We build welding cells for small metal shops, where an operator loads parts beside the robot. We need a six-axis collaborative arm with a MIG torch, hose holders and a low pedestal.

1. Payload is 10 kg at the tool flange, torch included. Reach is 1400 mm from the shoulder axis.
2. Speed is 120°/s at base and shoulder and 180°/s at the other four axes.
3. Travel is at least 300° on each axis, and 280° at the elbow.
4. The tool returns to a taught point within ±0.1 mm.
5. If power fails, every axis holds its load in any pose.
6. The arm, without torch and pedestal, weighs at most 45 kg, so that two people can lift it.
7. The pedestal is anchored to a concrete floor. Its mounting face is at most 100 mm above the floor, and it fits within a 550 mm circle.
8. Sealing is IP54, in welding dust and spatter.
9. People work within reach. The arm must sense contact and have no open pinch gaps at its turning joints.
10. Supply comes from our control box at 48 V DC, with a mean draw of 360 W. The bus is CAN.
11. The tool face follows ISO 9409-1-50-4-M6. Beside it is an M8 eight-pin socket giving 24 V at 1.5 A.
12. The torch is our air-cooled 350 A type, held on its 48 mm insulating sleeve, which has a keyway for a 4 mm pin. Its hose pack is 35 mm across and runs outside the arm, free to slide.
13. A drive board can be changed on site without soldering, and a joint can be taken out whole.
14. We will take 600 a year. This is a middle-priced product: cost matters, but not ahead of safety and service.

---

**What the shoulder has to hold**

1. The shoulder sets the size of the arm. The payload at full reach asks 10 × 9.81 × 1.40 = 137 N m. The arm's own weight is estimated to add 165, giving 302 N m stretched out level and about 314 in the worst pose. The elbow sees 98 N × 0.742 m = 73 N m from the payload alone.

2. The wrist needs far less. From the wrist 1 axis to the flange centre is √(114² + 106²) = 156 mm, so 10 kg there asks 15 N m.

**Six joints in two sizes, with a larger shoulder to come**

3. Each joint is a T: a barrel holds the drive, and a branch joins it to a neighbouring piece. Barrels are 124 mm across for base, shoulder and elbow, and 86 mm for the wrist; the shoulder's must grow with its gear.
   - One size throughout would save tooling. But the main bought drive pieces weigh 3.6 kg in an arm joint and 1.0 kg in a wrist joint. Three large joints at the wrist would add 3 × 2.6 × 9.81 × 1.35 = 103 N m at the shoulder, over 400 in all, more than its motor holds.
   - A wrist joint at the elbow fails too: it is rated 35 N m.

4. The wrist is offset: axis 6 passes 114 mm from axis 4. A wrist whose three axes cross in one point would need a cranked housing, a second shape, to bring axis 6 back in line. The offset lets one joint serve three times.

5. The links are 700 and 586 mm; with the 114 mm offset they make 1400. The elbow puts the forearm 118 mm beside the upper arm, which leaves 118 − 51 − 44 = 23 mm between the bare tubes when it folds past. The hose clamps' ears take up most of that, and a hand caught there would be crushed. The controller therefore holds the elbow to the 280° asked, 140° each way. Where the cast elbow passes 89 mm from the upper arm's axis, 82 mm out, that still leaves only √(89² + (82 × sin 40°)²) − 61 = 42 mm, and a hand needs 100, so the controller also stops the arm on contact there.

**Gear, motor and brake**

6. The gears are strain wave sets. A planetary gear with one arcminute of backlash would let the flange move 1442 × 0.00029 = 0.42 mm, twice the whole ±0.1 mm band.

7. The arm joints take size 32 at 120:1.
   - The motor gives 3.7 N m, and 3.7 × 120 × 0.75 = 333 N m at the joint, above the 314.
   - The gear's mean rating is 281 N m, below the full static load. The next size is about 135 mm across instead of 110. Scaling gear and output bearing (2.0 kg) by the cube of that adds 1.7 kg a joint, or 5.1 kg for three. That uses up the mass allowance before any housing grows. I keep size 32 for base and elbow. The shoulder alone is over the rating and must take the next size, good for about 281 × (135/110)³ = 519 N m, at the price of a third housing and cap, since the gear goes in from the cap end; until then the controller watches the mean.

8. The wrist joints take size 20 at 100:1: 0.5 × 100 × 0.7 = 35 N m.

9. A spring-applied brake sits on each motor shaft. In an arm joint it holds 4 × 120 = 480 N m, and in a wrist joint 80. A stop on the brake alone is estimated to ask up to 560 N m of an arm gear, whose momentary limit is 892.

10. That stop sizes the connections.
    - Sixteen M5 screws on a 100 mm circle clamp bearing, housing, gear and motor can together. Each carries 560 / 0.05 / 16 = 700 N by friction.
    - The flexspline has eight M8 screws on a 39 mm circle. Their friction is estimated at about 530 N m, so two hardened 5 mm dowels share the load.

11. Each joint has two magnetic encoders, one on the motor and one on the output. The output ring has 19 bits, a step of 2π × 1442 / 524288 = 0.017 mm at full reach. Motor current and the two encoders together are meant to show a contact, which is still to be tested.

**Seams that open for service**

12. A spigot enters a socket, a dowel clocks it, and radial countersunk screws press the socket's wall onto it. An arm seam has a 108 mm spigot and twenty M5 screws. The 560 N m stop asks 560 / 0.054 / 20 = 520 N of each, or 3.5 kN of clamp at a friction of 0.15. In the elbow's crook no tool reaches two of the screws, so eighteen remain, at 3.8 kN each. Where the stop bends a seam, as at the upper arm tube, the spigot tilts about its edge and the worst screw takes 4 × 560 / (3 × 20 × 0.054) = 690 N, or 4.6 kN. Wrist seams have twelve M3.

13. A silicone band covers the screw heads. An acetal ring 0.8 mm thick fills most of the 1 mm gap, so no finger can enter. The band is moulded 2% small to grip, and its lip presses on the ring, which is 123 mm across in an arm seam. Stretching the band onto its seat widens the lip by 2.5 mm, so the lip is moulded 119.5 mm inside and lands at 122. Moulded at 122, it would land at 124.4 and miss the ring.

**Wires through the middle**

14. Two power wires and one bus cable run through a steel tube on each joint's axis, with a rubber grip at each end. Over 138 mm they twist 212° at most, in the base joint. They lie 2 mm from the axis, so the twist stretches them by only 0.2 mm. An outside loop would be simpler but would catch on fixtures.

15. Every drive board sits under the joint's cap with all its plugs on top. An in-line plug behind each branch parts one joint from the next. In an arm joint, the board's carrier leads bridge heat to the barrel through a pad and a gap filler.

**Pieces and how they are made**

16. Housings, 1,800 a year of each size as drawn, are A356, gravity die cast on sand cores and milled. The room in an arm branch is 114 mm wide behind a 94 mm throat, so a steel core couldn't be drawn. Walls are 4 and 3.5 mm.

17. The upper arm tube is sand cast in one piece: 102 mm outside with a 5 mm wall, flared to 123 mm at its ends, where the bore closes to 76 mm. The middle's section modulus is 35,200 mm³, so the 560 N m stop gives 16 MPa.

18. The forearm is a straight 6063 extrusion, 88 mm with a 3 mm wall, bonded and pinned to a cast elbow and a turned end. Where it is bored to 83 mm, 560 N m over 13,960 mm³ gives 40 MPa.

19. Caps are moulded in PC-ABS, since 1,800 a year of each size, as drawn, carries a mould; the larger shoulder cap, 600 a year, needs its own. Flanges, shafts, cans and carriers are turned or milled, which needs no tooling.

20. The cast base stands on four M8 bolts on a 170 mm circle. A 560 N m tilt about the foot's edge puts 1.9 kN on the worst bolt. Its two dowels stand 85 and 89 mm from the axis, so it seats one way only.

21. The pedestal is welded S235: a 400 mm plate, a 350 mm drum and a 470 mm foot ring with eight M12 anchors. It also carries two hold-down levers.

22. The torch sits in a split clamp with a 4 mm key, so it goes back as it was. The hose slides through two smooth 40 mm rings on stalks.

**Bought**

Strain wave sets, crossed roller bearings, frameless motors, brakes, encoders, ball bearings, seals, connectors, torch, pipe clamps and fasteners.

**Order of assembly**

1. Bond the rotor to its shaft and the stator into its can; build up bearings, brake and carrier.
2. Screw the flexspline to the output bearing and put both in from the output end. Lower the gear's outer ring and the motor from the cap end and tighten the long screws.
3. Fit output flange and cable tube, set the encoder gap, wire the board, run the joint in and store its zero with a gauge pin.
4. Bond and pin the forearm.
5. Build upward from the pedestal. At each seam, hang the band on its link, plug in the leads, seat the spigot and tighten its screws crosswise.
6. Stretch the bands into their seats, fit caps, torch and hose, then calibrate.

For service, a board comes out under three cap screws and three standoffs. The gears are greased for life and have no grease port.

**Check against the brief**

| Need | Verdict |
|---|---|
| 1 Reach | Met: 1400 mm where axes 5 and 6 cross, 1442 at the flange |
| 1 Payload | Held by the brake; the motor's 333 N m against 314 rests on estimates, so its heat is to be tested. Missed for continuous slow work at full reach above (281 − 165) / 13.7 = 8.5 kg |
| 2 Speed | To be tested. The elbow motor turns 3600 rpm against 4000 free, so little torque is left at top speed: it has to be read from the motor's curve, and a faster winding chosen if it falls short |
| 3 Travel | The joints give 350°, the elbow 320°, of which the controller allows the 280° asked; with the hose pack fitted, to be tested |
| 4 Repeatability | To be tested |
| 5 Holding | Met by calculation: 480 against 314 N m at the shoulder, 80 against 21 at the wrist |
| 6 Mass | To be checked: 40 kg estimated as drawn, 41.7 with the shoulder's larger gear and bearing, which leaves 3.3 kg for its larger housing and cap |
| 7 Pedestal | Met: 90 mm high, 470 across |
| 8 IP54 | To be tested, with welding dust and with spatter on the silicone bands and PC-ABS caps |
| 9 People | Seam gaps filled; held to 280°, the folding elbow still leaves only 42 mm and can crush a hand if it doesn't stop on contact; contact sensing to be tested, above all there, where a hand has little leverage on the joint; if a contact isn't felt in time, the cast elbow must set the forearm further from the upper arm |
| 10 Supply | 48 V and CAN met; 360 W not shown: the drive rail is laid out for 8 A mean, and 8 × 48 = 384 W even without the stop rail. The mean over a welding cycle has to be worked out and held down by the controller, then tested |
| 11, 12 Interfaces | Met: four M6 on a 50 mm circle with a 63 mm spigot and a 6 mm dowel hole; an M8 eight-pin socket fed with 24 V, 1.5 A; a 48 mm clamp with a 4 mm key; 40 mm rings round the 35 mm hose |
| 13 Service | Met: every lead to a drive board is plugged, and a joint comes out whole once its two seams are unscrewed and its leads unplugged; for the elbow joint, the seam between forearm and wrist 1 is opened too, since its lead is plugged in there |
| 14 Cost | Not costed; prices at 600 a year have to be obtained before release |

Weak spots I accept or still have to clear:
- Stretching also shortens an arm band by about 0.13 mm, which leaves 0.17 of the 0.3 mm by which its lip is pressed. Whether that seals is for the IP54 test to show.
- There are no hard stops. Limits, and keeping the arm off itself and its pedestal, rest on the controller. With people in reach, I have these limits safety-rated and read from both of a joint's encoders; that they hold has to be proved before release.
- A 10 kg load must sit close to the flange. With about 6 N m for the wrist's own weight, 29 N m remains at axis 4, which allows roughly 0.14 m from the flange's centre.

The model below still lets the elbow turn 320°, so its limit of 280° has to be set in the controller. The shoulder's larger gear isn't in the model either, which still has size 32 there. Its bearing, housing, motor can and cap have to be worked out round a gear 135 mm across, and weighed. That gear, the test of the elbow's stop on contact and the proof of the safety-rated limits, the elbow's above all, hold up the arm's release.

design.py (build123d, millimetres) builds the pieces and their assembly, and ends with product, the parts list, where each made piece names the folder of its shop programs. Its other words: bodies: what moves as one, the first standing still; joins: how the copies of a body hold; joints: a tree, each at 0 in the pose drawn; couples: gears, screws, belts and cables; cables: drawn only; order: each copy with the way it comes from, and how far; show: about six seconds of the product at work; stands: false if it is held, hung or bolted down; mounted: what a wall, door or bench holds; yearly: how many are made in a year; spec: the ratings, loads, sizes and flows of such a product; drives: what moves each axis; tools: tool points with their payload; unit: two parts of one bought reducer or screw; tolerances: datums, sizes and fits that matter, by piece. Part 1 of 4:

FILE: design.py
"""Six-axis welding cobot, 10 kg and 1400 mm, with MIG torch, hose holders and pedestal."""

import math
from functools import cache

from build123d import *


# ---------------------------------------------------------------- axes and pose
SHOULDER_HEIGHT, UPPER_ARM, FOREARM = 180, 700, 586
FOREARM_PLANE = 36  # from the base axis, sideways
FLANGE_REACH = 106  # from the wrist 2 axis to the tool face
UPPER_ARM_LEAN, FOREARM_LEAN, WRIST_LEAN = -28.2, 49, 17  # from upright, forward
WRIST_TURN, TORCH_TURN, BASE_TURN = 12, 4, 37
SWING, ELBOW_SWING = 175, 160  # each way from the middle of a joint's range

# ---------------------------------------------------------------- general
FIT = 0.04  # play of pilots and bonded seats, taken off the shaft
SEAM_FIT = 0.02  # least play of a seam's h7 spigot in its H7 socket: so little that the radial screws press the wall onto it
PRESS = 0.01  # interference of a bearing on a ground seat, k5 and N6
SLIDE = 0.02  # play of a bought ring in its H7 bore, or on its seat
PIN_PLAY = 0.2  # round a dowel that only clocks a piece which its pilot centres
LEAD = 0.5  # lead-in chamfer
EDGE_BREAK = 0.5  # on cut edges that a hand meets
DRAFT = 1.5
PITCH = {2: 0.4, 2.5: 0.45, 3: 0.5, 4: 0.7, 5: 0.8, 6: 1, 8: 1.25, 10: 1.5, 12: 1.75, 20: 1.5}
CLEAR = {2: 2.4, 2.5: 2.9, 3: 3.4, 4: 4.5, 5: 5.5, 6: 6.6, 8: 9, 12: 13.5}
HEAD = {2: 3.8, 2.5: 4.5, 3: 5.5, 4: 7, 5: 8.5, 6: 10, 8: 13}  # ISO 4762
KEY = {2: 1.5, 2.5: 2, 3: 2.5, 4: 3, 5: 4, 6: 5, 8: 6}
COUNTERBORE = {3: 6, 4: 8, 5: 9.5, 6: 11, 8: 15}
SUNK_HEAD, SUNK_KEY = 2.24, {3: 2, 5: 3}  # ISO 10642; the head is times the thread

# ---------------------------------------------------------------- joints: each size is (arm joint, wrist joint)
ARM, WRIST = SIZES = 0, 1
KIND = "Arm", "Wrist"
BARREL, BRANCH, BLEND = (124, 86), (122, 84.6), (10, 8)
BRANCH_AT, BRANCH_LENGTH = (77, 57), (76, 56)  # from the output face, from the barrel's axis
JOINT_LENGTH = 160, 116  # output face to the top of the cap
RIM_AT, RIM_SLANT = (130, 91), 15  # the cap's rim, at the axis
SHIELD, SHIELD_AT, SHIELD_WIDTH, SHIELD_DROP, SHIELD_ANGLE, SHIELD_ROUND = 0.7, (78, 43), (90, 62), (4, 15), 56, 10  # raised V on the barrel's back
VENT, VENT_AT, VENT_HEAD = 4, 50, 6  # in the back of an arm housing
WALL, WRIST_HOLLOW_AT = (4, 3.5), 17
GAP = 1  # between the two pieces of a seam
BAND_SEAT, BAND_WIDTH, BAND_AT = (120, 83), (12, 9), 1.4
BAND_BORE, BAND_LIP = (117.5, 81.2), 0.9  # 2% under its seat, and a lip that is pressed 0.3 by the slide ring
SOCKET, SOCKET_DEPTH, THROAT, THROAT_LENGTH = (108, 74), (13, 10), (94, 64), (4, 5)
SEAM_SCREW, SEAM_SCREW_LENGTH, SEAM_SCREWS, SEAM_SCREW_AT = (5, 3), (16, 10), (20, 12), (6.9, 6)  # class 10.9, under the band
SEAM_SINK, SEAM_THREAD = 0.2, (11.5, 7)
SEAM_PIN, SEAM_PIN_LENGTH, SEAM_PIN_AT, SEAM_PIN_PROUD, SEAM_SLOT = (4, 3), (10, 8), (49.5, 33.5), (3.5, 2.5), 3
SLIDE_RING = 0.8
CAP_WALL, CAP_ROUND, CAP_FACE, CAP_RECESS = 2.5, (6, 4), (98, 70), 0.8
GROOVE_LENGTH, GROOVE_WIDTH, GROOVE_DEPTH = (78, 50), 1.6, 0.5
FLUTE, FLUTE_DEPTH, FLUTE_STEP = 8, 0.7, (8, 10)
CAP_BOSS, CAP_BOSS_FLOOR, CAP_SCREW_WELL, CAP_SCREW_LENGTH, CAP_WASHER = 9.5, 2, 6.4, 8, 0.8
GASKET, GASKET_GAP, GASKET_WIDTH = 4, 2.7, 4.1  # silicone sponge with an adhesive back: free, squeezed, wide

ROLLER_OD, ROLLER_RACE, ROLLER_BORE = (112, 72), (82, 49), (26, 16)  # crossed roller bearing
ROLLER_WIDTH, ROLLER_PROUD, ROLLER_RECESS = (16, 12), (3, 2.5), (3, 1.5)
OUTPUT_SCREW, OUTPUT_SCREW_LENGTH, OUTPUT_CIRCLE, OUTPUT_SCREWS = (6, 4), (16, 10), (64, 40), (12, 8)
FLANGE_LIP = 0.4  # the output flange stops this short of the housing
RATIO, GEAR_PITCH_CIRCLE = (120, 100), (81.3, 50.8)  # strain wave cup sets 32 and 20
GEAR_OD, GEAR_LENGTH, GEAR_WIDTH, GEAR_PILOT, GEAR_PILOT_LENGTH = (110, 70), (44, 33.5), (14, 7.5), (85, 53), 3
GEAR_SCREW, GEAR_SCREW_LENGTH, GEAR_CIRCLE, GEAR_SCREWS, GEAR_SCREW_SINK = (5, 3), (60, 45), (100, 62), (16, 12), (5.5, 4)
GEAR_PIN, GEAR_PIN_LENGTH, GEAR_PIN_SINK, ZERO_PIN, ZERO_DEPTH = (5, 3), (50, 40), (5, 4), (4, 3), 6
CUP_BOSS, CUP_BOSS_LENGTH, CUP_WALL, CLAMP_RING, CLAMP_RING_ROUND = (52, 32), (5, 3.5), 0.7, (3, 2.5), 0.5
CUP_SCREW, CUP_SCREW_LENGTH, CUP_CIRCLE, CUP_SCREWS = (8, 5), (20, 12), (39, 23.5), 8  # class 12.9
CUP_PIN, CUP_PIN_LENGTH, CUP_PIN_LEAD, CUP_PIN_CIRCLE, CUP_PINS, CUP_PIN_SINK = 5, 16, 0.8, 43, 2, 0.5  # ISO 8734, in an arm joint
CAM_SCREW, CAM_SCREW_LENGTH, CAM_CIRCLE, CAM_SCREWS = (3, 2.5), (12, 8), (33, 20.5), 4
CAM_RECESS, CAM_WEB = (4, 2), (6, 3.5)
CORD, CORD_ROOM, OUTPUT_O_RING = 1.5, 1.2, (29, 19)  # O-rings, the depth of their rebates, and the one under the output flange
SHAFT_SEAL, SHAFT_SEAL_WIDTH, SEAL_LIP, TUBE_SEAL, TUBE_SEAL_WIDTH = (47, 32), 4, 0.8, (26, 16), (4, 3)

STATOR, STACK, END_WINDING, STATOR_BORE, STATOR_RIM = (85, 60), (36, 10), (5.5, 4.5), (63, 43), (2.2, 1.8)  # frameless motor
AIR_GAP, ROTOR_BORE, ROTOR_LAND, MAGNET_OVERHANG, SLOTS, POLES = 0.6, (51, 33), (7, 4), 1, 18, 20
CAN, CAN_NECK, CAN_FLANGE, CAN_FLANGE_LENGTH, CAN_RIM = (98, 70), (92, 64), (114, 74), (9, 8), 2.5
CAN_REAR_RING, LEAD_WINDOW, LEAD_WINDOW_DEPTH, LEAD_TURN = (12, 10), (18, 13), 6, 116
WINDING_ROOM = 1  # free round both end windings, as the motor's maker asks
BEARING_NAME, BEARING_BORE, BEARING_OD, BEARING_WIDTH = ("6808", "6805"), (40, 25), (52, 37), 7
BEARING_LIP, BEARING_PLAY, BEARING_PROUD, WAVE_SPRING, ROTOR_COLLAR = 1.3, 0.1, 2, 0.8, (3, 2)
SHAFT_BORE, SHAFT_TAIL, SHAFT_FLATS, SHAFT_PILOT, SHAFT_THREAD, SHAFT_PITCH = (24, 14), (39, 24.5), (37, 23), (36, 22.5), (35, 22), 0.75
TUBE, TUBE_BORE, TUBE_COLLAR, TUBE_THREAD, TUBE_PITCH, WIRE_BUSH = (20, 12), (15, 8), 2, (18, 11), 0.5, 8  # cable tube
TUBE_THREAD_LENGTH, TUBE_CONE = 4.8, 25  # the cone leads the seal's lip onto the tube
TUBE_BEARING_NAME, TUBE_BEARING_OD, TUBE_BEARING_WIDTH = ("6704", "6701"), (27, 18), 4
BRAKE_LENGTH, BRAKE_BORE, BRAKE_FLANGE, BRAKE_TORQUE = (17, 13), (58, 39), 3.5, (4, 0.8)
BRAKE_DISC, DISC_THICKNESS, DISC_PLAY, BRAKE_HUB, HUB_FLATS, HUB_LENGTH = (80, 55), 2.3, 0.1, (46, 30), (43, 28), (7, 4.6)
BRAKE_SCREW, BRAKE_SCREW_LENGTH, BRAKE_CIRCLE, BRAKE_SCREW_TURNS = (3, 2.5), (30, 25), (91.5, 65), (45, 135, 225, 320)  # they fit one way only
MOTOR_RING, OUTPUT_RING, RING_WIDTH, RING_THREAD, RING_RELIEF, READ_GAP = (52, 34), (37, 23), 2.5, 4, 1.2, 0.5  # encoders
OUTPUT_HUB, OUTPUT_HUB_LENGTH, OUTPUT_RING_WIDTH, RING_SETTING = (25.6, 16.8), 11, 2, 0.7  # the output ring can be set this far each way
LOCK_RING, LOCK_RING_WIDTH, LOCK_RING_ROUND, SPANNER_SLOT, SPANNER_SLOT_DEPTH = (21.6, 14.2), 2.5, 0.3, 2, 0.8
READER_AT, READER_WIDTH, READER_HEIGHT, READER_EAR, READER_SCREWS, READER_SCREW_LENGTH = (32, 22), 16, 3, 2, 11, 5

CARRIER, CARRIER_PILOT, CARRIER_BOSS, CARRIER_BOSS_LENGTH = 4, 1.5, 7, 4.5
HEAT_PAD, HEAT_PAD_THICKNESS, HEAT_PAD_GAP = (44, 9), 1, 0.8  # under an arm joint's bridge: free and squeezed
SKIRT, SKIRT_WALL, SKIRT_LENGTH, SKIRT_FROM, SKIRT_TO = 114, 5.5, 16, 52, 100
BOARD, BOARD_HOLE, BOARD_FLAT, BOARD_THICKNESS = (112, 77), (24, 18), (47, 33), 1.6
POST, POST_FLATS, POST_CIRCLE, POST_START, POST_LENGTH, POST_STUD = 3, 5.5, (88, 62), 30, 8, 6
BRIDGE_Y, PHASE_Y, PHASE_SPACING, PHASE_HOLE, PHASE_NOTCH = (33, 24.2), (48, 32.5), (8, 5), (3.5, 2.4), (14, 8)
POWER_PLUG, PHASE_PLUG = ((28, 15.6, 8.4), (19.5, 10, 5.2)), ((24, 9, 8.4), (16, 5.5, 6))  # socket with its plug: long, wide, high
BUS_PLUG, ENCODER_PLUG, BRAKE_PLUG, TOOL_PLUG = (8, 9.5, 4.3), (8, 10.8, 4.3), (8, 5.8, 4.3), (8, 15.8, 4.3)
TRUNK_PLUG = (28, 22, 8.4), (22, 16, 5.6)
POWER_Y, BUS_Y, POWER_PINS, POWER_PINS_AT, POWER_PIN_HOLE = (-7, -4.5), 6.5, (7.2, 5), (24, 17), (2.8, 1.9)
TUBE_PLUGS_AT, BRANCH_PLUGS_AT = (-14, -11), (43, 30)  # where the wires enter
ENCODER_TURNS, BRAKE_TURN, RIM_PLUGS_IN, RIM_NOTCH = (293, 247), 215, 3.5, 6  # sockets at the board's rim
WIRE, PHASE_WIRE, WIRE_BEND = (3, 2.1), (2.4, 1.6), 3.3
WIRE_WEB, WIRE_GRIP = 0.5, 0.2  # rubber between the trunk's three wires
SLACK_AT, SLACK_BEND = 200, 15  # the trunk's wave in the forearm tube, from the wrist 1 axis
BUSH_TURNS = 0, 0, 180, 0, 0, -90  # of each joint's wire bush in its tube, so that the wires twist both ways from straight
GUIDE_PLAY, GUIDE_GRIP, GUIDE_GRIP_AT, GUIDE_LIP, GUIDE_FLAT = 0.8, 5, (2.5, 1), 0.8, 0.8  # wire guide in the board's hole
THIN_WIRE = 1.2


def both(level):
    return tuple(level(j) for j in SIZES)


# Levels along a joint's axis, from the output face toward the cap.
Z_SPIGOT = both(lambda j: -GAP - SOCKET_DEPTH[j])
Z_CUP = both(lambda j: ROLLER_WIDTH[j] - ROLLER_RECESS[j])
Z_CAN = both(lambda j: Z_CUP[j] + GEAR_LENGTH[j])
Z_GEAR = both(lambda j: Z_CAN[j] - GEAR_WIDTH[j])
Z_SHAFT = both(lambda j: Z_CAN[j] - CAM_RECESS[j])
Z_SEAL = both(lambda j: Z_CAN[j] + CORD_ROOM)
Z_SPRING = both(lambda j: Z_SEAL[j] + SHAFT_SEAL_WIDTH + SEAL_LIP)
Z_FRONT_BEARING = both(lambda j: Z_SPRING[j] + WAVE_SPRING)
Z_ROTOR = both(lambda j: Z_FRONT_BEARING[j] + BEARING_WIDTH + ROTOR_COLLAR[j])
Z_STACK = both(lambda j: Z_ROTOR[j] + MAGNET_OVERHANG)
Z_ROTOR_END = both(lambda j: Z_STACK[j] + STACK[j] + MAGNET_OVERHANG)
Z_WINDING_TOP = both(lambda j: Z_STACK[j] + STACK[j] + END_WINDING[j])
Z_PLATE = both(lambda j: Z_WINDING_TOP[j] + 0.5)
Z_CHANNEL = both(lambda j: Z_WINDING_TOP[j] + WINDING_ROOM)
Z_REAR_BEARING = both(lambda j: Z_ROTOR_END[j] + 0.8 + BEARING_LIP + BEARING_PLAY)
Z_HUB = both(lambda j: Z_REAR_BEARING[j] + BEARING_WIDTH)
Z_PLATE_PILOT = both(lambda j: Z_REAR_BEARING[j] - BEARING_PLAY - BEARING_LIP)
Z_TAIL = both(lambda j: Z_HUB[j] - 0.3)
Z_HUB_TOP = both(lambda j: Z_HUB[j] + HUB_LENGTH[j])
Z_BRAKE = both(lambda j: Z_HUB[j] - BEARING_PROUD)
Z_CARRIER = both(lambda j: Z_BRAKE[j] + BRAKE_LENGTH[j])
Z_READER = both(lambda j: Z_CARRIER[j] + CARRIER)
Z_TRACK = both(lambda j: Z_READER[j] - READ_GAP)
Z_RING = both(lambda j: Z_TRACK[j] - RING_WIDTH)
Z_SHAFT_END = both(lambda j: Z_RING[j] - 0.5)
Z_SHAFT_STEP = both(lambda j: Z_SHAFT_END[j] - RING_THREAD - RING_RELIEF)
Z_LOCK = both(lambda j: Z_TRACK[j] - OUTPUT_RING_WIDTH)
Z_TUBE_END = both(lambda j: Z_LOCK[j] + LOCK_RING_WIDTH)
Z_TUBE_STEP = both(lambda j: Z_TUBE_END[j] - TUBE_THREAD_LENGTH - RING_RELIEF)
Z_TUBE_BEARING = both(lambda j: Z_TRACK[j] - OUTPUT_HUB_LENGTH - RING_SETTING - 0.3 - TUBE_BEARING_WIDTH)
Z_TUBE_SEAT = both(lambda j: Z_TUBE_BEARING[j] + TUBE_BEARING_WIDTH + 0.5)
Z_GRIP = both(lambda j: Z_TRACK[j] - GUIDE_GRIP_AT[j])
Z_TRUNK = both(lambda j: BRANCH_AT[j] + WIRE_BEND * WIRE[j])
Z_BOARD = both(lambda j: Z_READER[j] + CARRIER_BOSS_LENGTH)
Z_PARTS = both(lambda j: Z_BOARD[j] + BOARD_THICKNESS)
Z_BOSS = both(lambda j: Z_PARTS[j] + POST_LENGTH)
Z_ROOM = both(lambda j: Z_GEAR[j] + 2)  # the cast floor round the circular spline's seat
O_RING_REBATE = both(lambda j: GEAR_PILOT[j] + 2 * CORD + 0.6)
LINK_STEP = both(lambda j: BRANCH_AT[j] + GAP + BRANCH_LENGTH[j])  # from one housing's axis to the next one's branch

# ---------------------------------------------------------------- pedestal and base
PEDESTAL_HEIGHT = 90
TOP_PLATE, TOP_PLATE_THICKNESS, DRUM = 400, 10, 350
DRUM_WALL, FOOT_RING, FOOT_RING_BORE, FOOT_RING_THICKNESS, ANCHOR_CIRCLE, ANCHORS, ANCHOR = 4, 470, 324, 8, 436, 8, 12
RIBS, RIB_START, RIB_DEPTH, RIB_WIDTH = 3, 10, 20, 6
DRUM_HEIGHT = PEDESTAL_HEIGHT - TOP_PLATE_THICKNESS - FOOT_RING_THICKNESS
LEVER_AT = (160, 208, 338), (162, 74, 200)  # radius, bearing and heading of the two levers
EARTH_BOLT_AT = (165, 276), (188, 18)  # radius and bearing: one on the plate, one under its rim
PLATE_THREAD, KNOB, KNOB_THREAD, KNOB_AT = 12, 22, 8, (-26, 0, 36)
FOOT, FOOT_THICKNESS, FOOT_ROUND, NECK_BLEND = 198, 28, 2, 4
FOOT_BOLT, FOOT_BOLT_LENGTH, FOOT_CIRCLE, FOOT_DOWEL, FOOT_DOWEL_LENGTH, FOOT_DOWEL_SINK, DOWEL_SLOT = 8, 30, 170, 8, 16, 6, 1
FOOT_DOWELS_AT = 85, -89  # unequal, so that the foot seats one way only
FOOT_WALL, BOLT_BOSS, DOWEL_BOSS, STOP_RIB, BASE_ROOM, HOLLOW_RUN_OUT = 7, 19, 15, 6, 112, 2
GUSSETS, GUSSET_WIDTH, GUSSET_REACH, GUSSET_TOP = 6, 7, 72, 86
INLET_HEIGHT, INLET_PAD, INLET_FACE, INLET_THREAD = 44, 30, 66, 20
INLET_DEPTH = 28
BASE_HEIGHT = SHOULDER_HEIGHT - BRANCH_AT[ARM] - GAP

# ---------------------------------------------------------------- links
UPPER_TUBE, FOREARM_TUBE = 102, 88
UPPER_WALL, TUBE_WALL, LAP, LAP_BORE, LAP_PLAY = 5, 3, 30, 83, 0.1  # walls and bonded laps
LAP_PIN, LAP_PIN_LENGTH, LAP_PIN_AT, LAP_PIN_TURNS = 4, 8, 8, (60, 150)
SPIGOT_BORE = 76, 55
FLARE, FLARE_LENGTH = 123, 80
FOREARM_END_LENGTH = 8
ELBOW_LENGTH, ELBOW_WALL = 155, 4.5
ELBOW_FACE = LINK_STEP[ARM] - BRANCH_AT[ARM] - GAP - FOREARM_PLANE
ELBOW_START = ELBOW_FACE - BAND_WIDTH[ARM]
# Round sections of the elbow, each from its point (x, z) in the crook to its point on the back.
ELBOW_ROWS = [((ELBOW_START, BRANCH[ARM] / 2), (ELBOW_START, -BRANCH[ARM] / 2)), ((25, 62), (4, -57)), ((24, 65), (-24, -40)), ((25, 71), (-48, -6)),
              ((29, 82), (-57, 37)), ((36, 101), (-55, 82)), ((42, 127), (-48, 122)), ((FOREARM_TUBE / 2, ELBOW_LENGTH), (-FOREARM_TUBE / 2, ELBOW_LENGTH))]
ELBOW_CROOK = 0, 2, 3, 3, 2, 0.5, 0, 0  # the sections lie slantwise to the crook, so the core keeps this much further from it
ELBOW_LAP = LAP_BORE - LAP_PLAY
ELBOW_BORE = ELBOW_LAP - 2 * WALL[ARM]
UPPER_TUBE_LENGTH = UPPER_ARM - 2 * (BRANCH_LENGTH[ARM] + GAP)
FOREARM_TUBE_LENGTH = FOREARM - ELBOW_LENGTH - BRANCH_LENGTH[WRIST] - GAP - FOREARM_END_LENGTH

# ---------------------------------------------------------------- tool end and torch
TOOL_BODY, TOOL_NOSE, TOOL_NOSE_LENGTH = 84, 78, 20
TOOL_LENGTH = FLANGE_REACH - BRANCH_AT[WRIST] - GAP
ISO_CIRCLE, ISO_SCREW, ISO_SPIGOT, ISO_RECESS, ISO_DOWEL, ISO_DEPTH, ISO_THREAD = 50, 6, 63, 31.5, 6, 6, 12  # ISO 9409-1-50-4-M6
TOOL_FLOOR, TOOL_ROOM, TOOL_BOARD, TOOL_POST, TOOL_POST_CIRCLE = 16, 64, 62, 8, 50
TOOL_SOCKET_AT, TOOL_SOCKET_TURN, TOOL_SOCKET_THREAD, TOOL_SOCKET_FACE, TOOL_PLUG_TURN = 31, 155, 8, 41, -45
TOOL_PLUGS_AT, TOOL_IO_AT = 9, 21
ADAPTER_THICKNESS, KEY_DEPTH, KEY_PLAY = 12, 2, 0.1
ADAPTER_PILOT, ADAPTER_SINK, BRACKET_THREAD, SADDLE_FLOOR, CLAMP_THREAD = 4, 6, 9, 4, 9
BRACKET_WIDTH, BRACKET_DEPTH, BRACKET_FOOT, BRACKET_SLANT = 22, 24, 12, 45
BRACKET_SCREW, BRACKET_SCREW_SPACING, BRACKET_ROUND, BRACKET_POCKET, BRACKET_POCKET_DEPTH = 5, 12, 10, 12, 4
CLAMP_OD, CLAMP_WIDTH, CLAMP_SPLIT, CLAMP_SCREW, CLAMP_SCREWS_AT, CLAMP_SEAT, SADDLE_SCREW_SPACING = 72, 40, 1, 4, (60, 20), 8, 18
TORCH_KEY, TORCH_KEY_LENGTH, TORCH_KEY_PROUD = 4, 10, 4
TORCH_AT, TORCH_TILT = (155, 104), 20  # the clamp's middle, from the flange's axis and from its face
TORCH_SLEEVE, TORCH_NOSE, TORCH_TAIL, GUARD_END = 48, 54, 150, 285
GUARD_LUG = 22, 20, 34  # under the guard's root: wide, from the axis, long
NECK, NECK_STRAIGHT, NECK_RADIUS, NECK_BEND, NECK_END = 19, 116, 80, 24, 40
HOLDER_LENGTH, NOZZLE, NOZZLE_LENGTH = 46, 22, 62
TORCH_LEAD_AT = -32  # where the signal lead enters the torch body

# ---------------------------------------------------------------- hose holders
HOSE, HOSE_RING, LINER, LINER_WIDTH, LINER_MOUTH, STRAP, STRAP_WIDTH, HOSE_STRAP_WIDTH = 35, 40, 2.5, 24, 2, 2, 13, 20
EAR, EAR_GAP, EAR_SCREW, STALK, STALK_NUT = 14, 6, 5, 10, 10
HOLDER_AT = 172, 158  # along the upper arm, along the forearm
STALK_FIRST, STALK_RADIUS, STALK_BEND, STALK_LAST, STALK_THREAD, STRAIGHT_STALK = 60, 25, 20, 30, 17, 90

UP = (Align.CENTER, Align.CENTER, Align.MIN)
DOWN = (Align.CENTER, Align.CENTER, Align.MAX)
CUT = Mode.SUBTRACT


# ================================================================ sketches and patterns
def sin(angle):
    return math.sin(math.radians(angle))


def cos(angle):
    return math.cos(math.radians(angle))


def tan(angle):
    return math.tan(math.radians(angle))


def half_section(*corners):
    """The half section of a round piece through (diameter, z) corners; a third number chamfers that corner."""
    flat = [Vector(c[0] / 2, c[1]) for c in corners]
    points = []
    for k, corner in enumerate(corners):
        sides = (flat[k - 1], flat[(k + 1) % len(flat)]) if len(corner) > 2 else ()
        points += [flat[k] + (side - flat[k]).normalized() * corner[2] for side in sides] or [flat[k]]
    with BuildSketch(Plane.XZ) as section:
        Polygon(*[(p.X, p.Y) for p in points], align=None)
    return section.sketch


def annulus(outer, inner, z=0):
    with BuildSketch(Plane.XY.offset(z)) as ring:
        Circle(outer / 2)
        Circle(inner / 2, mode=CUT)
    return ring.sketch


def hexagon(flats, z):
    with BuildSketch(Plane.XY.offset(z)) as face:
        RegularPolygon(flats / 2, 6, major_radius=False)
    return face.sketch


def circle_of(count, diameter, z, start=0, down=False):
    """Places round a bolt circle, looking up or down."""
    return [Rot(0, 0, start + k * 360 / count) * Pos(diameter / 2, 0, z) * Rot(180 * down, 0, 0) for k in range(count)]


def seam_places(j, diameter):
    """Places of a seam's radial screws, looking outward."""
    return [Rot(0, 0, (k + 0.5) * 360 / SEAM_SCREWS[j]) * Pos(diameter / 2, 0, -SEAM_SCREW_AT[j]) * Rot(0, 90, 0) for k in range(SEAM_SCREWS[j])]


def seam_heads(j, crook=False):
    """In the elbow's crook no tool reaches the first and the last."""
    places = seam_places(j, BAND_SEAT[j] - 2 * SEAM_SINK)
    return places[1:-1] if crook else places


def seam_pin(j):
    """Where the dowel that clocks a seam leaves the spigot's end, looking out."""
    return Location((-SEAM_PIN_AT[j], 0, Z_SPIGOT[j]), (180, 0, 0))


def seam_pin_depth(j):
    return SEAM_PIN_LENGTH[j] - SEAM_PIN_PROUD[j]


def seam_slot(j):
    with BuildSketch(Plane.XY.offset(Z_SPIGOT[j])) as slot:
        with Locations((SEAM_SLOT / 2 - 0.5 - SEAM_PIN_AT[j], 0)):
            SlotCenterToCenter(SEAM_SLOT, SEAM_PIN[j] + FIT)
    return slot.sketch


def drilled(thread, depth):
    """How deep the tap drill goes under a blind thread."""
    return depth + 2 * PITCH[thread]


def tapped(thread, depth):
    """Blind tapped holes at the current places."""
    Cylinder(thread / 2, depth, align=DOWN, mode=CUT)
    Cylinder((thread - PITCH[thread]) / 2, drilled(thread, depth), align=DOWN, mode=CUT)


def socket_cuts(j, mouth, crook=False):
    """The socket half of a seam: bore with lead-in, slot for the dowel, band seat and countersunk radial holes."""
    revolve(mouth * half_section((0, 0), (SOCKET[j] + 2 * (LEAD + GAP), 0), (SOCKET[j], -GAP - LEAD), (SOCKET[j], Z_SPIGOT[j]), (0, Z_SPIGOT[j])),
            Axis.Z.located(mouth), mode=CUT)
    extrude(mouth * seam_slot(j), -SEAM_PIN_PROUD[j] - 0.5, mode=CUT)
    extrude(mouth * annulus(BAND_SEAT[j] + 20, BAND_SEAT[j]), -BAND_AT - BAND_WIDTH[j], mode=CUT)
    with Locations(*[mouth * place for place in seam_heads(j, crook)]):
        CounterSinkHole(CLEAR[SEAM_SCREW[j]] / 2, SUNK_HEAD * SEAM_SCREW[j] / 2, (BAND_SEAT[j] - SOCKET[j]) / 2 + 1, 90)


def spigot_holes(j, *ends):
    """The spigot half of a seam: radial threads and the dowel's hole."""
    with Locations(*[end * place for end in ends for place in seam_places(j, SOCKET[j])]):
        tapped(SEAM_SCREW[j], SEAM_THREAD[j])
    with Locations(*[end * seam_pin(j) for end in ends]):
        Cylinder(SEAM_PIN[j] / 2, seam_pin_depth(j), align=DOWN, mode=CUT)


# ================================================================ the skin of a joint
def branch_mouth(j):
    return Plane((BRANCH_LENGTH[j] + GAP, 0, BRANCH_AT[j]), (0, 0, 1), (1, 0, 0)).location


def rim_plane(j, above=0):
    return Plane((0, 0, RIM_AT[j]), (cos(RIM_SLANT), 0, sin(RIM_SLANT)), (-sin(RIM_SLANT), 0, cos(RIM_SLANT))).offset(above)


def shield(j):
    side = SHIELD_WIDTH[j] / 2
    shoulder = SHIELD_AT[j] + side / tan(SHIELD_ANGLE)
    with BuildPart() as relief:
        with BuildSketch(Plane.YZ) as outline:
            Polygon((0, SHIELD_AT[j]), (side, shoulder), (side, RIM_AT[j]), (-side, RIM_AT[j]), (-side, shoulder), align=None)
            fillet(outline.vertices().sort_by(Axis.Y)[0], SHIELD_ROUND)
        extrude(amount=-BARREL[j])
        Cylinder(BARREL[j] / 2 + SHIELD, RIM_AT[j], align=UP, mode=Mode.INTERSECT)
        split(bisect_by=rim_plane(j, -SHIELD_DROP[j]), keep=Keep.BOTTOM)
    return relief.part


@cache
def tee(j, stock=0):
    """Barrel and branch with their blend; stock lengthens the three ends."""
    with BuildPart() as body:
        with Locations((0, 0, -10)):
            Cylinder(BARREL[j] / 2, JOINT_LENGTH[j] + 20, rotation=(0, 0, 180), align=UP)
        with BuildSketch(Plane.YZ):
            with Locations((0, BRANCH_AT[j])):
                Circle(BRANCH[j] / 2)
        extrude(amount=BRANCH_LENGTH[j] + stock)
        fillet([e for e in body.edges() if e.geom_type not in (GeomType.LINE, GeomType.CIRCLE)], BLEND[j])
        add(shield(j))
        split(bisect_by=Plane.XY.offset(-stock), keep=Keep.TOP)
        split(bisect_by=rim_plane(j, stock), keep=Keep.BOTTOM)
    return body.part


@cache
def housing_room(j):
    """The cored room of barrel and branch, above the gear's shoulder."""
    with BuildPart() as room:
        Cylinder(BARREL[j] / 2 - WALL[j], JOINT_LENGTH[j], rotation=(0, 0, 180), align=UP)
        for diameter, length in (BRANCH[j] - 2 * WALL[j], BRANCH_LENGTH[j] - SOCKET_DEPTH[j] - THROAT_LENGTH[j]), (THROAT[j], BRANCH_LENGTH[j] + 5):
            with BuildSketch(Plane.YZ):
                with Locations((0, BRANCH_AT[j])):
                    Circle(diameter / 2)
            extrude(amount=length)
        split(bisect_by=Plane.XY.offset(Z_ROOM[j]), keep=Keep.TOP)
        if j == WRIST:  # the thick shoulder is cored out round the gear screws
            outer, inner = BARREL[j] - 2 * WALL[j], GEAR_OD[j]
            revolve(Rot(0, 0, 180) * half_section((inner, WRIST_HOLLOW_AT, 1), (outer, WRIST_HOLLOW_AT, 1), (outer, Z_ROOM[j]), (inner, Z_ROOM[j])))
    return room.part


def gear_screws(j, z, down=False):
    return circle_of(GEAR_SCREWS[j], GEAR_CIRCLE[j], z, 180 / GEAR_SCREWS[j], down)


def gear_pin(j, z):
    """One dowel, tight in the housing, clocks output bearing, circular spline and motor."""
    return Pos(0, GEAR_CIRCLE[j] / 2, z)


def zero_pin(j, z):
    """A gauge pin through the output flange into the housing holds the joint while its encoder's zero is stored."""
    return Pos(GEAR_CIRCLE[j] / 2, 0, z)


def vent_place():
    return Location((-BARREL[ARM] / 2, 0, VENT_AT), (0, -90, 0))


def housing(j):
    rebate, seat, pilot = O_RING_REBATE[j], ROLLER_OD[j] + SLIDE, GEAR_PILOT[j] + SLIDE
    with BuildPart() as body:
        add(tee(j))
        add(housing_room(j), mode=CUT)
        # Bearing seat, two O-ring rebates, pilot bore and face for the circular spline
        revolve(half_section((0, 0), (seat + 2 * LEAD, 0), (seat, LEAD), (seat, ROLLER_WIDTH[j]), (rebate, ROLLER_WIDTH[j]),
                             (rebate, ROLLER_WIDTH[j] + CORD_ROOM), (pilot, ROLLER_WIDTH[j] + CORD_ROOM), (pilot, Z_GEAR[j] - CORD_ROOM, LEAD),
                             (rebate, Z_GEAR[j] - CORD_ROOM), (rebate, Z_GEAR[j]), (GEAR_OD[j] + 2, Z_GEAR[j]), (GEAR_OD[j] + 2, Z_ROOM[j] + 1), (0, Z_ROOM[j] + 1)), mode=CUT)
        for places, diameter in (gear_screws(j, ROLLER_WIDTH[j]), CLEAR[GEAR_SCREW[j]]), ([gear_pin(j, ROLLER_WIDTH[j])], GEAR_PIN[j]):
            with Locations(*places):
                Cylinder(diameter / 2, Z_GEAR[j] - ROLLER_WIDTH[j], align=UP, mode=CUT)
        with Locations(zero_pin(j, ROLLER_WIDTH[j])):
            Cylinder(ZERO_PIN[j] / 2, ZERO_DEPTH, align=UP, mode=CUT)
        if j == ARM:
            with Locations(vent_place()):
                Hole(VENT / 2, WALL[j] + 1)
        socket_cuts(j, branch_mouth(j))
    return body.part


def cap_skirt(j):
    """Level and diameter at which the cap's draft begins."""
    return RIM_AT[j] - BARREL[j] / 2 * tan(RIM_SLANT) - 3, BARREL[j] + 0.6


def cap_body(j, inset=0):
    """The cap's drafted drum before its rim is cut; inset gives the room inside."""
    low, wide = cap_skirt(j)
    top, wide = JOINT_LENGTH[j] - (inset and inset + CAP_RECESS), wide - 2 * inset
    with BuildPart() as drum:
        revolve(half_section((0, low), (wide, low), (wide - 2 * (top - low) * tan(DRAFT), top), (0, top)))
        fillet(drum.edges().filter_by(GeomType.CIRCLE).sort_by(Axis.Z)[-1], CAP_ROUND[j] - inset)
    return drum.part


def cap(j):
    (low, wide), face = cap_skirt(j), JOINT_LENGTH[j] - CAP_RECESS
    high = face - Z_BOSS[j]
    flare = high * tan(DRAFT)
    with BuildPart() as shell:
        add(cap_body(j))
        add(cap_body(j, CAP_WALL), mode=CUT)
        split(bisect_by=rim_plane(j, GASKET_GAP), keep=Keep.TOP)
        with Locations(*circle_of(3, POST_CIRCLE[j], Z_BOSS[j], POST_START)):  # wells for the three screws
            Cone(CAP_BOSS / 2, CAP_BOSS / 2 + flare, high - 1, align=UP)
            Cylinder(CLEAR[POST] / 2, high, align=UP, mode=CUT)
        fillet([e for e in shell.edges().filter_by(GeomType.CIRCLE).filter_by_position(Axis.Z, face - CAP_WALL - 0.1, face - CAP_WALL + 0.1) if e.radius < CAP_BOSS], 0.8)
        revolve(half_section((0, face), (CAP_FACE[j], face), (CAP_FACE[j] + 2 * CAP_RECESS, JOINT_LENGTH[j]), (0, JOINT_LENGTH[j])), mode=CUT)  # the face lies inside a raised rim
        with Locations(*circle_of(3, POST_CIRCLE[j], Z_BOSS[j] + CAP_BOSS_FLOOR, POST_START)):
            Cone(CAP_SCREW_WELL / 2, CAP_SCREW_WELL / 2 + flare, high, align=UP, mode=CUT)
        with BuildSketch(Plane.XY.offset(face)):  # two shallow grooves cross the face
            for turn in 0, 90:
                Rectangle(GROOVE_LENGTH[j], GROOVE_WIDTH, rotation=turn)
        extrude(amount=-GROOVE_DEPTH, mode=CUT)
        flute = Location(((wide + FLUTE) / 2 - FLUTE_DEPTH, 0, low), (0, -DRAFT, 0))
        with Locations(*[Rot(0, 0, side + k * FLUTE_STEP[j]) * flute for side in (90, 270) for k in (-1, 0, 1)]):  # three flutes on each side give a grip
            Cylinder(FLUTE / 2, JOINT_LENGTH[j] - low + 1, align=UP, mode=CUT)
    return shell.part


def gasket_outline(j):
    """Half axes of the gasket's outer and inner ellipse."""
    return [(r / cos(RIM_SLANT), r) for r in (BARREL[j] / 2 - 0.1, BARREL[j] / 2 - 0.1 - GASKET_WIDTH)]


def cap_gasket(j):
    outer, inner = gasket_outline(j)
    with BuildPart() as gasket:
        with BuildSketch():
            Ellipse(*outer)
            Ellipse(*inner, mode=CUT)
        extrude(amount=GASKET)
    return gasket.part


def band(j):
    """Its lip presses the slide ring against the other side of the seam, and is moulded further in by as much as the seat stretches it."""
    outside, top, tip = BARREL[j] + 0.4, BAND_WIDTH[j], slide_ring_sizes(j)[0] - 0.2 - (BAND_SEAT[j] - BAND_BORE[j])
    with BuildPart() as ring:
        revolve(half_section((BAND_BORE[j], 0), (outside, 0), (outside, top), (tip, top + BAND_LIP), (tip - 0.8, top + BAND_LIP), (BAND_BORE[j] + 0.4, top), (BAND_BORE[j], top)))
        fillet(ring.edges().filter_by(GeomType.CIRCLE).group_by(SortBy.RADIUS)[-1].sort_by(Axis.Z)[0], 0.6)
    return ring.part


def slide_ring_sizes(j):
    return BARREL[j] - 1, SOCKET[j] + 0.3


def slide_ring(j):
    with BuildPart() as ring:
        extrude(annulus(*slide_ring_sizes(j)), SLIDE_RING)
    return ring.part


# ================================================================ made pieces inside a joint
def output_head_seat(j):
    return Z_SPIGOT[j] + OUTPUT_SCREW[j] + 0.5


def output_flange(j):
    """An O-ring in its rebate, and the bonded cable tube, shut the gear's grease in."""
    spigot, register, collar = SOCKET[j] - SEAM_FIT, ROLLER_RACE[j] + SLIDE, TUBE[j] + 2 * TUBE_COLLAR + 0.4
    rebate, floor = OUTPUT_O_RING[j] + 2 * CORD, -ROLLER_PROUD[j] - CORD_ROOM
    with BuildPart() as flange:
        revolve(half_section((collar, Z_SPIGOT[j]), (spigot, Z_SPIGOT[j], LEAD), (spigot, -FLANGE_LIP), (register, -FLANGE_LIP, LEAD),
                             (register, -ROLLER_PROUD[j]), (rebate, -ROLLER_PROUD[j]), (rebate, floor), (TUBE[j], floor),
                             (TUBE[j], Z_SPIGOT[j] + TUBE_COLLAR, LEAD), (collar, Z_SPIGOT[j] + TUBE_COLLAR)))
        with Locations(*circle_of(OUTPUT_SCREWS[j], OUTPUT_CIRCLE[j], Z_SPIGOT[j], down=True)):
            CounterBoreHole(CLEAR[OUTPUT_SCREW[j]] / 2, COUNTERBORE[OUTPUT_SCREW[j]] / 2, output_head_seat(j) - Z_SPIGOT[j], SOCKET_DEPTH[j])
        with Locations(zero_pin(j, 0)):
            Hole(ZERO_PIN[j] / 2)
        spigot_holes(j, Location())
    return flange.part


def relief(thread, pitch):
    return thread - 1.6 * pitch


def ring_thread(thread, pitch, step, end):
    """Corners of the relief and the fine thread that take an encoder ring."""
    start = step + RING_RELIEF
    return (relief(thread, pitch), step), (relief(thread, pitch), start), (thread, start), (thread, end, 0.8 * pitch)


def tube_cone(j, diameter):
    """The corner at which the cable tube's lead-in reaches that diameter."""
    return diameter, Z_TUBE_STEP[j] - (diameter - relief(TUBE_THREAD[j], TUBE_PITCH)) / 2 / tan(TUBE_CONE)


def cable_tube(j, stock=0):
    """The seal in the motor shaft runs on it. Stock is what the lathe leaves on the outside for the grinder."""
    outside, collar, seat = TUBE[j] - SLIDE + 2 * stock, TUBE[j] + 2 * TUBE_COLLAR, Z_SPIGOT[j] + TUBE_COLLAR
    with BuildPart() as tube:
        revolve(half_section((TUBE_BORE[j], Z_SPIGOT[j], LEAD), (collar, Z_SPIGOT[j]), (collar, seat), (outside, seat), tube_cone(j, outside),
                             *ring_thread(TUBE_THREAD[j], TUBE_PITCH, Z_TUBE_STEP[j], Z_TUBE_END[j]), (TUBE_BORE[j], Z_TUBE_END[j], LEAD)))
    return tube.part


def lock_ring(j):
    """It jams the output encoder's ring on the cable tube, once the read gap is set; two slots take the spanner."""
    with BuildPart() as ring:
        extrude(annulus(LOCK_RING[j], TUBE_THREAD[j], Z_LOCK[j]), LOCK_RING_WIDTH)
        fillet(ring.edges().filter_by(GeomType.CIRCLE).group_by(SortBy.RADIUS)[-1], LOCK_RING_ROUND)
        with Locations((0, 0, Z_TUBE_END[j])):
            Box(LOCK_RING[j] + 1, SPANNER_SLOT, SPANNER_SLOT_DEPTH, align=DOWN, mode=CUT)
    return ring.part


def wire_places(j, z):
    """The trunk's three wires lie round the axis, clear of the cable tube's wall."""
    return circle_of(3, (WIRE[j] + WIRE_WEB) / cos(30), z, 60)[::-1]


def guide_funnel(j):
    nose, hole, top = TUBE_BORE[j] - GUIDE_PLAY, BOARD_HOLE[j], Z_PARTS[j] + GUIDE_LIP
    with BuildPart() as funnel:
        revolve(half_section((0, Z_GRIP[j]), (nose - 2, Z_GRIP[j]), (nose - 1.6, Z_TUBE_END[j] + 2), (hole - 3, Z_BOARD[j]), (hole - 1.6, top), (0, top)))
        split(bisect_by=Plane.YZ.offset(hole / 2 - GUIDE_FLAT - 1), keep=Keep.BOTTOM)
    return funnel.part


def wire_guide(j):
    """Keyed in the board's hole by a flat, it grips the three wires, so that no twist reaches their plugs. Its nose lines the mouth of the cable tube."""
    nose, seat, lip = TUBE_BORE[j] - GUIDE_PLAY, BOARD_HOLE[j] + 0.2, BOARD_HOLE[j] + 2 * GUIDE_LIP
    low, flange, top = Z_GRIP[j] - GUIDE_GRIP, Z_BOARD[j] - GUIDE_LIP, Z_PARTS[j] + GUIDE_LIP
    with BuildPart() as guide:
        revolve(half_section((0, low), (nose, low, LEAD), (nose, Z_TUBE_END[j] + 1), (seat - 2, flange), (lip, flange), (lip, Z_BOARD[j]), (seat, Z_BOARD[j]),
                             (seat, Z_PARTS[j]), (lip, Z_PARTS[j]), (lip, Z_PARTS[j] + 0.3), (seat, top), (0, top)))
        add(guide_funnel(j), mode=CUT)
        with Locations((BOARD_HOLE[j] / 2 - GUIDE_FLAT, 0, Z_BOARD[j])):
            Box(lip, lip, top - Z_BOARD[j], align=(Align.MIN, Align.CENTER, Align.MIN), mode=CUT)
        with Locations((-BOARD_HOLE[j] / 8, 0, Z_PARTS[j])):  # the upper lip is left off where the wires come in
            Box(lip, lip, GUIDE_LIP, align=(Align.MAX, Align.CENTER, Align.MIN), mode=CUT)
        with Locations(*wire_places(j, Z_GRIP[j])):
            Hole((WIRE[j] - WIRE_GRIP) / 2, GUIDE_GRIP)
    return guide.part


def clamp_ring_sizes(j):
    return CUP_BOSS[j] - 0.4, TUBE[j] + 3


def clamp_ring(j):
    """It stays inside the flexspline's boss, and its round edge stays off the diaphragm."""
    with BuildPart() as ring:
        extrude(annulus(*clamp_ring_sizes(j)), CLAMP_RING[j])
        fillet(ring.edges().filter_by(GeomType.CIRCLE).group_by(SortBy.RADIUS)[-1], CLAMP_RING_ROUND)
        with PolarLocations(CUP_CIRCLE[j] / 2, CUP_SCREWS, 180 / CUP_SCREWS):
            Hole(CLEAR[CUP_SCREW[j]] / 2)
    return ring.part


def gear_thread(j):
    """In an arm joint the thread goes through the flange and runs out into the neck."""
    return (CAN_FLANGE_LENGTH[j], GEAR_SCREW_SINK[j] + GEAR_SCREW_LENGTH[j] - Z_CAN[j] + 1)[j]


def gear_pin_depth(j):
    return ROLLER_WIDTH[j] - GEAR_PIN_SINK[j] + GEAR_PIN_LENGTH[j] - Z_CAN[j] + 1


def brake_screws(j, z):
    return [Rot(0, 0, turn) * Pos(BRAKE_CIRCLE[j] / 2, 0, z) for turn in BRAKE_SCREW_TURNS]


def brake_thread(j):
    return Z_PLATE[j] - (Z_READER[j] - BRAKE_SCREW_LENGTH[j]) + 1


def winding_chamber(j):
    return STATOR[j] - 2 * (STATOR_RIM[j] - WINDING_ROOM)


def motor_can(j):
    front, flange_top, floor = Z_CAN[j] - CAN_RIM, Z_CAN[j] + CAN_FLANGE_LENGTH[j], Z_STACK[j] - END_WINDING[j] - WINDING_ROOM
    rebate, pilot, seat, chamber = O_RING_REBATE[j], GEAR_OD[j] + SLIDE, BEARING_OD[j] + SLIDE, winding_chamber(j)
    lip, seal = SHAFT_SEAL[j] - 3, Z_SEAL[j] + SHAFT_SEAL_WIDTH
    with BuildPart() as can:
        revolve(half_section((pilot, front, LEAD), (CAN_FLANGE[j], front), (CAN_FLANGE[j], flange_top, LEAD), (CAN[j], flange_top), (CAN[j], Z_PLATE[j], LEAD),
                             (STATOR[j] + FIT, Z_PLATE[j], LEAD), (STATOR[j] + FIT, Z_STACK[j]), (chamber, Z_STACK[j]), (chamber, floor), (seat, floor, LEAD),
                             (seat, Z_SPRING[j]), (lip, Z_SPRING[j]), (lip, seal), (SHAFT_SEAL[j], seal), (SHAFT_SEAL[j], Z_SEAL[j], LEAD), (rebate, Z_SEAL[j]),
                             (rebate, Z_CAN[j]), (pilot, Z_CAN[j])))
        extrude(annulus(CAN_FLANGE[j], CAN_NECK[j], flange_top), Z_PLATE[j] - CAN_REAR_RING[j] - flange_top, mode=CUT)
        with Locations(*gear_screws(j, Z_CAN[j], down=True)):
            tapped(GEAR_SCREW[j], gear_thread(j))
        with Locations(gear_pin(j, Z_CAN[j])):
            Cylinder((GEAR_PIN[j] + PIN_PLAY) / 2, gear_pin_depth(j), align=UP, mode=CUT)
        with Locations(*brake_screws(j, Z_PLATE[j])):
            tapped(BRAKE_SCREW[j], brake_thread(j))
        with Locations(Rot(0, 0, LEAD_TURN) * Pos(CAN[j] / 2, 0, Z_PLATE[j])):  # window for the three phase leads
            Box(CAN[j] / 2, LEAD_WINDOW[j], LEAD_WINDOW_DEPTH, align=DOWN, mode=CUT)
    return can.part


def cam_thread(j):
    return CAM_SCREW_LENGTH[j] - CAM_WEB[j] + 1

def motor_shaft(j, stock=0):
    """Stock is what the lathe leaves on the three bearing seats and the encoder ring's pilot for the grinder."""
    journal, shoulder, seat = BEARING_BORE[j] + PRESS + 2 * stock, BEARING_BORE[j] + 3.5, ROTOR_BORE[j] - FIT
    front, rear, seal = Z_FRONT_BEARING[j] + BEARING_WIDTH, Z_REAR_BEARING[j], Z_SHAFT[j] + TUBE_SEAL_WIDTH[j]
    tail, tail_end, pilot = SHAFT_TAIL[j] - FIT, Z_HUB_TOP[j] - 0.3, SHAFT_PILOT[j] - SLIDE + 2 * stock
    bore, mouth, pocket = TUBE_BEARING_OD[j] - PRESS - 2 * stock, TUBE_BEARING_OD[j] + 0.2, Z_TUBE_BEARING[j]
    with BuildPart() as shaft:
        revolve(half_section((TUBE_SEAL[j], Z_SHAFT[j], 0.3), (journal, Z_SHAFT[j], LEAD), (journal, front), (shoulder, front), (shoulder, front + 0.6), (seat + 4, front + 0.6),
                             (seat + 4, Z_ROTOR[j]), (seat, Z_ROTOR[j]), (seat, Z_ROTOR_END[j], LEAD), (shoulder, Z_ROTOR_END[j]), (shoulder, rear), (journal, rear),
                             (journal, Z_TAIL[j] - LEAD), (tail, Z_TAIL[j]), (tail, tail_end, 0.3), (pilot, tail_end), (pilot, Z_SHAFT_STEP[j]),
                             *ring_thread(SHAFT_THREAD[j], SHAFT_PITCH, Z_SHAFT_STEP[j], Z_SHAFT_END[j]), (mouth, Z_SHAFT_END[j], 0.3), (mouth, Z_TUBE_SEAT[j] + LEAD),
                             (bore, Z_TUBE_SEAT[j]), (bore, pocket), (TUBE_BEARING_OD[j] - 2, pocket),
                             (TUBE_BEARING_OD[j] - 2, pocket - 1), (SHAFT_BORE[j], pocket - 1), (SHAFT_BORE[j], seal), (TUBE_SEAL[j], seal)))
        extrude(annulus(seat + 1, shoulder, Z_ROTOR[j] + ROTOR_LAND[j]), Z_ROTOR_END[j] - Z_ROTOR[j] - 2 * ROTOR_LAND[j], mode=CUT)  # the rotor sits on two lands
        with Locations(*circle_of(2, SHAFT_FLATS[j] - FIT + 4, Z_TAIL[j])):  # two flats drive the brake's hub
            Box(4, SHAFT_TAIL[j], HUB_LENGTH[j], align=UP, mode=CUT)
        with Locations(*circle_of(CAM_SCREWS, CAM_CIRCLE[j], Z_SHAFT[j], down=True)):
            tapped(CAM_SCREW[j], cam_thread(j))
    return shaft.part


def plate_channel(j):
    """Inner and outer diameter of the room for the end winding."""
    return BEARING_OD[j] + 6, winding_chamber(j)


def bearing_plate(j):
    """The rear bearing locates the shaft both ways: its outer ring lies between this lip and the brake's flange. The pilot centres it in the stator's seat."""
    (boss, inside), pilot, lip, seat = plate_channel(j), STATOR[j] + FIT - SLIDE, BEARING_OD[j] - 3, BEARING_OD[j] + SLIDE
    low, floor = Z_PLATE_PILOT[j], Z_REAR_BEARING[j] - BEARING_PLAY
    with BuildPart() as plate:
        revolve(half_section((lip, low), (pilot, low, 0.3), (pilot, Z_PLATE[j]), (CAN[j], Z_PLATE[j]), (CAN[j], Z_BRAKE[j]), (seat, Z_BRAKE[j], LEAD), (seat, floor), (lip, floor)))
        extrude(annulus(inside, boss, low), Z_CHANNEL[j] - low, mode=CUT)
        with Locations(Rot(0, 0, LEAD_TURN) * Pos(STATOR[j] / 2, 0, Z_PLATE[j])):  # notch for the three phase leads
            Box(inside - boss, LEAD_WINDOW[j], Z_PLATE[j] - low, align=DOWN, mode=CUT)
        with Locations(*brake_screws(j, Z_BRAKE[j])):
            Hole(CLEAR[BRAKE_SCREW[j]] / 2)
    return plate.part


def sector(outer, inner, z):
    """The stretch of a ring that the skirt takes."""
    with BuildSketch(Plane.XY.offset(z)) as face:
        add(annulus(outer, inner))
        Polygon((0, 0), *[(outer * cos(turn), outer * sin(turn)) for turn in (SKIRT_FROM, SKIRT_TO)], align=None, mode=Mode.INTERSECT)
    return face.sketch


def carrier_outline(j):
    with BuildSketch() as outline:
        Circle(CAN[j] / 2)
        if j == ARM:
            add(sector(SKIRT, CAN[j] - 2, 0))
            fillet([v for v in outline.vertices() if abs(Vector(v).length - CAN[j] / 2) < 0.01 and v.Y > 1], 6.5)
    return outline.sketch


def heat_pad_outline(z):
    with BuildSketch(Plane.XY.offset(z)) as outline:
        with Locations((0, BRIDGE_Y[ARM])):
            RectangleRounded(*HEAT_PAD, 1)
    return outline.sketch


def reader_screws(j, z):
    return [Rot(0, 0, turn) * Pos(READER_AT[j], side * READER_SCREWS / 2, z) for turn in (0, 180) for side in (-1, 1)]


def board_carrier(j):
    """It holds read heads and board away from the brake's field. In an arm joint, its table and skirt lead the bridge's heat to the barrel."""
    bore = MOTOR_RING[j] + 2
    with BuildPart() as carrier:
        extrude(Pos(0, 0, Z_CARRIER[j]) * carrier_outline(j), CARRIER)
        extrude(annulus(BRAKE_BORE[j] - FIT, bore, Z_CARRIER[j]), -CARRIER_PILOT)
        Hole(bore / 2)
        with Locations(*circle_of(3, POST_CIRCLE[j], Z_BOARD[j], POST_START)):
            Cylinder(CARRIER_BOSS / 2, CARRIER_BOSS_LENGTH, align=DOWN)
            Hole(POST / 2, CARRIER_BOSS_LENGTH + CARRIER)
        if j == ARM:
            extrude(heat_pad_outline(Z_READER[j]), CARRIER_BOSS_LENGTH - HEAT_PAD_GAP)
            extrude(sector(SKIRT, SKIRT - 2 * SKIRT_WALL, Z_CARRIER[j]), -SKIRT_LENGTH)
        for places, diameter in (brake_screws(j, Z_READER[j]), CLEAR[BRAKE_SCREW[j]]), (reader_screws(j, Z_READER[j]), 2):
            with Locations(*places):
                Hole(diameter / 2, CARRIER)
    return carrier.part


def phase_holes(j):
    return [(k * PHASE_SPACING[j], PHASE_Y[j]) for k in (-1, 0, 1)]


def power_pins(j, sockets):
    return [tuple((socket * Pos(POWER_PINS_AT[j], side * POWER_PINS[j] / 2)).position)[:2] for socket in sockets for side in (-1, 1)]


def board_hole(j):
    """Its flat keys the wire guide."""
    with BuildSketch() as hole:
        Circle(BOARD_HOLE[j] / 2)
        split(bisect_by=Plane.YZ.offset(BOARD_HOLE[j] / 2 - GUIDE_FLAT), keep=Keep.BOTTOM)
    return hole.sketch


def board_outline(j):
    with BuildSketch() as outline:
        Circle(BOARD[j] / 2)
        with Locations((BOARD_FLAT[j], 0)):  # the wires from the branch rise past this flat
            Rectangle(BOARD[j], BOARD[j], align=(Align.MIN, Align.CENTER), mode=CUT)
        for turn, notch in (LEAD_TURN, PHASE_NOTCH[j]), *[(turn, RIM_NOTCH) for turn in (*ENCODER_TURNS, BRAKE_TURN)]:  # the leads come up through these
            with PolarLocations(BOARD[j] / 2, 1, turn):
                Circle(notch / 2, mode=CUT)
        add(board_hole(j), mode=CUT)
    return outline.sketch


def drive_board(j):
    with BuildPart() as board:
        extrude(board_outline(j), BOARD_THICKNESS)
        with PolarLocations(POST_CIRCLE[j] / 2, 3, POST_START):
            Hole(POST / 2 + 0.1)
        for spots, diameter in (phase_holes(j), PHASE_HOLE[j]), (power_pins(j, plug_places(j)["power"]), POWER_PIN_HOLE[j]):
            with Locations(*spots):
                Hole(diameter / 2)
    return board.part


# ================================================================ bought pieces inside a joint
# Teeth, balls, rollers, springs and seals inside a bought unit are left undrawn, and each plug is one piece with its socket
def roller_outer_ring(j):
    race, middle = ROLLER_RACE[j] + 0.6, ROLLER_WIDTH[j] / 2
    with BuildPart() as ring:
        revolve(half_section((race, 0), (ROLLER_OD[j], 0, LEAD), (ROLLER_OD[j], ROLLER_WIDTH[j], LEAD), (race, ROLLER_WIDTH[j]),
                             (race, 1.4 * middle), (race + 0.8 * middle, middle), (race, 0.6 * middle)))
        with Locations(*gear_screws(j, 0, down=True)):
            CounterBoreHole(CLEAR[GEAR_SCREW[j]] / 2, COUNTERBORE[GEAR_SCREW[j]] / 2, GEAR_SCREW_SINK[j], ROLLER_WIDTH[j])
        with Locations(gear_pin(j, ROLLER_WIDTH[j])):
            Hole((GEAR_PIN[j] + PIN_PLAY) / 2, GEAR_PIN_SINK[j] + 1)
        with Locations(zero_pin(j, 0)):
            Hole(CLEAR[ZERO_PIN[j]] / 2)
    return ring.part


def roller_threads(j):
    """Tapped holes of the inner ring, as (places, thread, depth)."""
    return [(circle_of(OUTPUT_SCREWS[j], OUTPUT_CIRCLE[j], -ROLLER_PROUD[j], down=True), OUTPUT_SCREW[j], output_head_seat(j) + OUTPUT_SCREW_LENGTH[j] + ROLLER_PROUD[j] + 1),
            (circle_of(CUP_SCREWS, CUP_CIRCLE[j], Z_CUP[j], 180 / CUP_SCREWS), CUP_SCREW[j], CUP_SCREW_LENGTH[j] - CUP_BOSS_LENGTH[j] - CLAMP_RING[j] + 1.5)]


def cup_pins():
    """Two hardened dowels share the torque of a brake stop with an arm flexspline's screws; the clamp ring shuts them in."""
    return circle_of(CUP_PINS, CUP_PIN_CIRCLE, Z_CUP[ARM] + CUP_BOSS_LENGTH[ARM] - CUP_PIN_SINK)


def roller_inner_ring(j):
    """With the row of rollers, drawn as one ridge."""
    race, middle = ROLLER_RACE[j], ROLLER_WIDTH[j] / 2
    with BuildPart() as ring:
        revolve(half_section((ROLLER_BORE[j], -ROLLER_PROUD[j]), (race, -ROLLER_PROUD[j], LEAD), (race, 0.6 * middle), (race + 0.8 * middle, middle), (race, 1.4 * middle),
                             (race, ROLLER_WIDTH[j]), (CUP_BOSS[j], ROLLER_WIDTH[j], 0.3), (CUP_BOSS[j], Z_CUP[j]), (ROLLER_BORE[j], Z_CUP[j])))
        for places, thread, depth in roller_threads(j):
            with Locations(*places):
                Cylinder(thread / 2, depth, align=DOWN, mode=CUT)
        if j == ARM:
            with Locations(*cup_pins()):
                Cylinder(CUP_PIN / 2, CUP_PIN_LENGTH + 1, align=DOWN, mode=CUT)
    return ring.part


def flexspline(j):
    teeth, floor = GEAR_PITCH_CIRCLE[j], Z_CUP[j] + CUP_BOSS_LENGTH[j]
    inside = teeth - 1 - 2 * CUP_WALL
    with BuildPart() as cup:
        revolve(half_section((ROLLER_BORE[j], Z_CUP[j]), (CUP_BOSS[j], Z_CUP[j]), (CUP_BOSS[j], floor - CUP_WALL), (teeth - 1, floor - CUP_WALL, 1), (teeth - 1, Z_GEAR[j]),
                             (teeth, Z_GEAR[j] + 0.5), (teeth, Z_CAN[j] - 0.5), (inside, Z_CAN[j] - 0.5), (inside, floor, 0.6), (ROLLER_BORE[j], floor)))
        with Locations(*circle_of(CUP_SCREWS, CUP_CIRCLE[j], floor, 180 / CUP_SCREWS)):
            Hole(CLEAR[CUP_SCREW[j]] / 2, CUP_BOSS_LENGTH[j])
        if j == ARM:
            with Locations(*cup_pins()):
                Hole(CUP_PIN / 2, CUP_BOSS_LENGTH[j])
    return cup.part
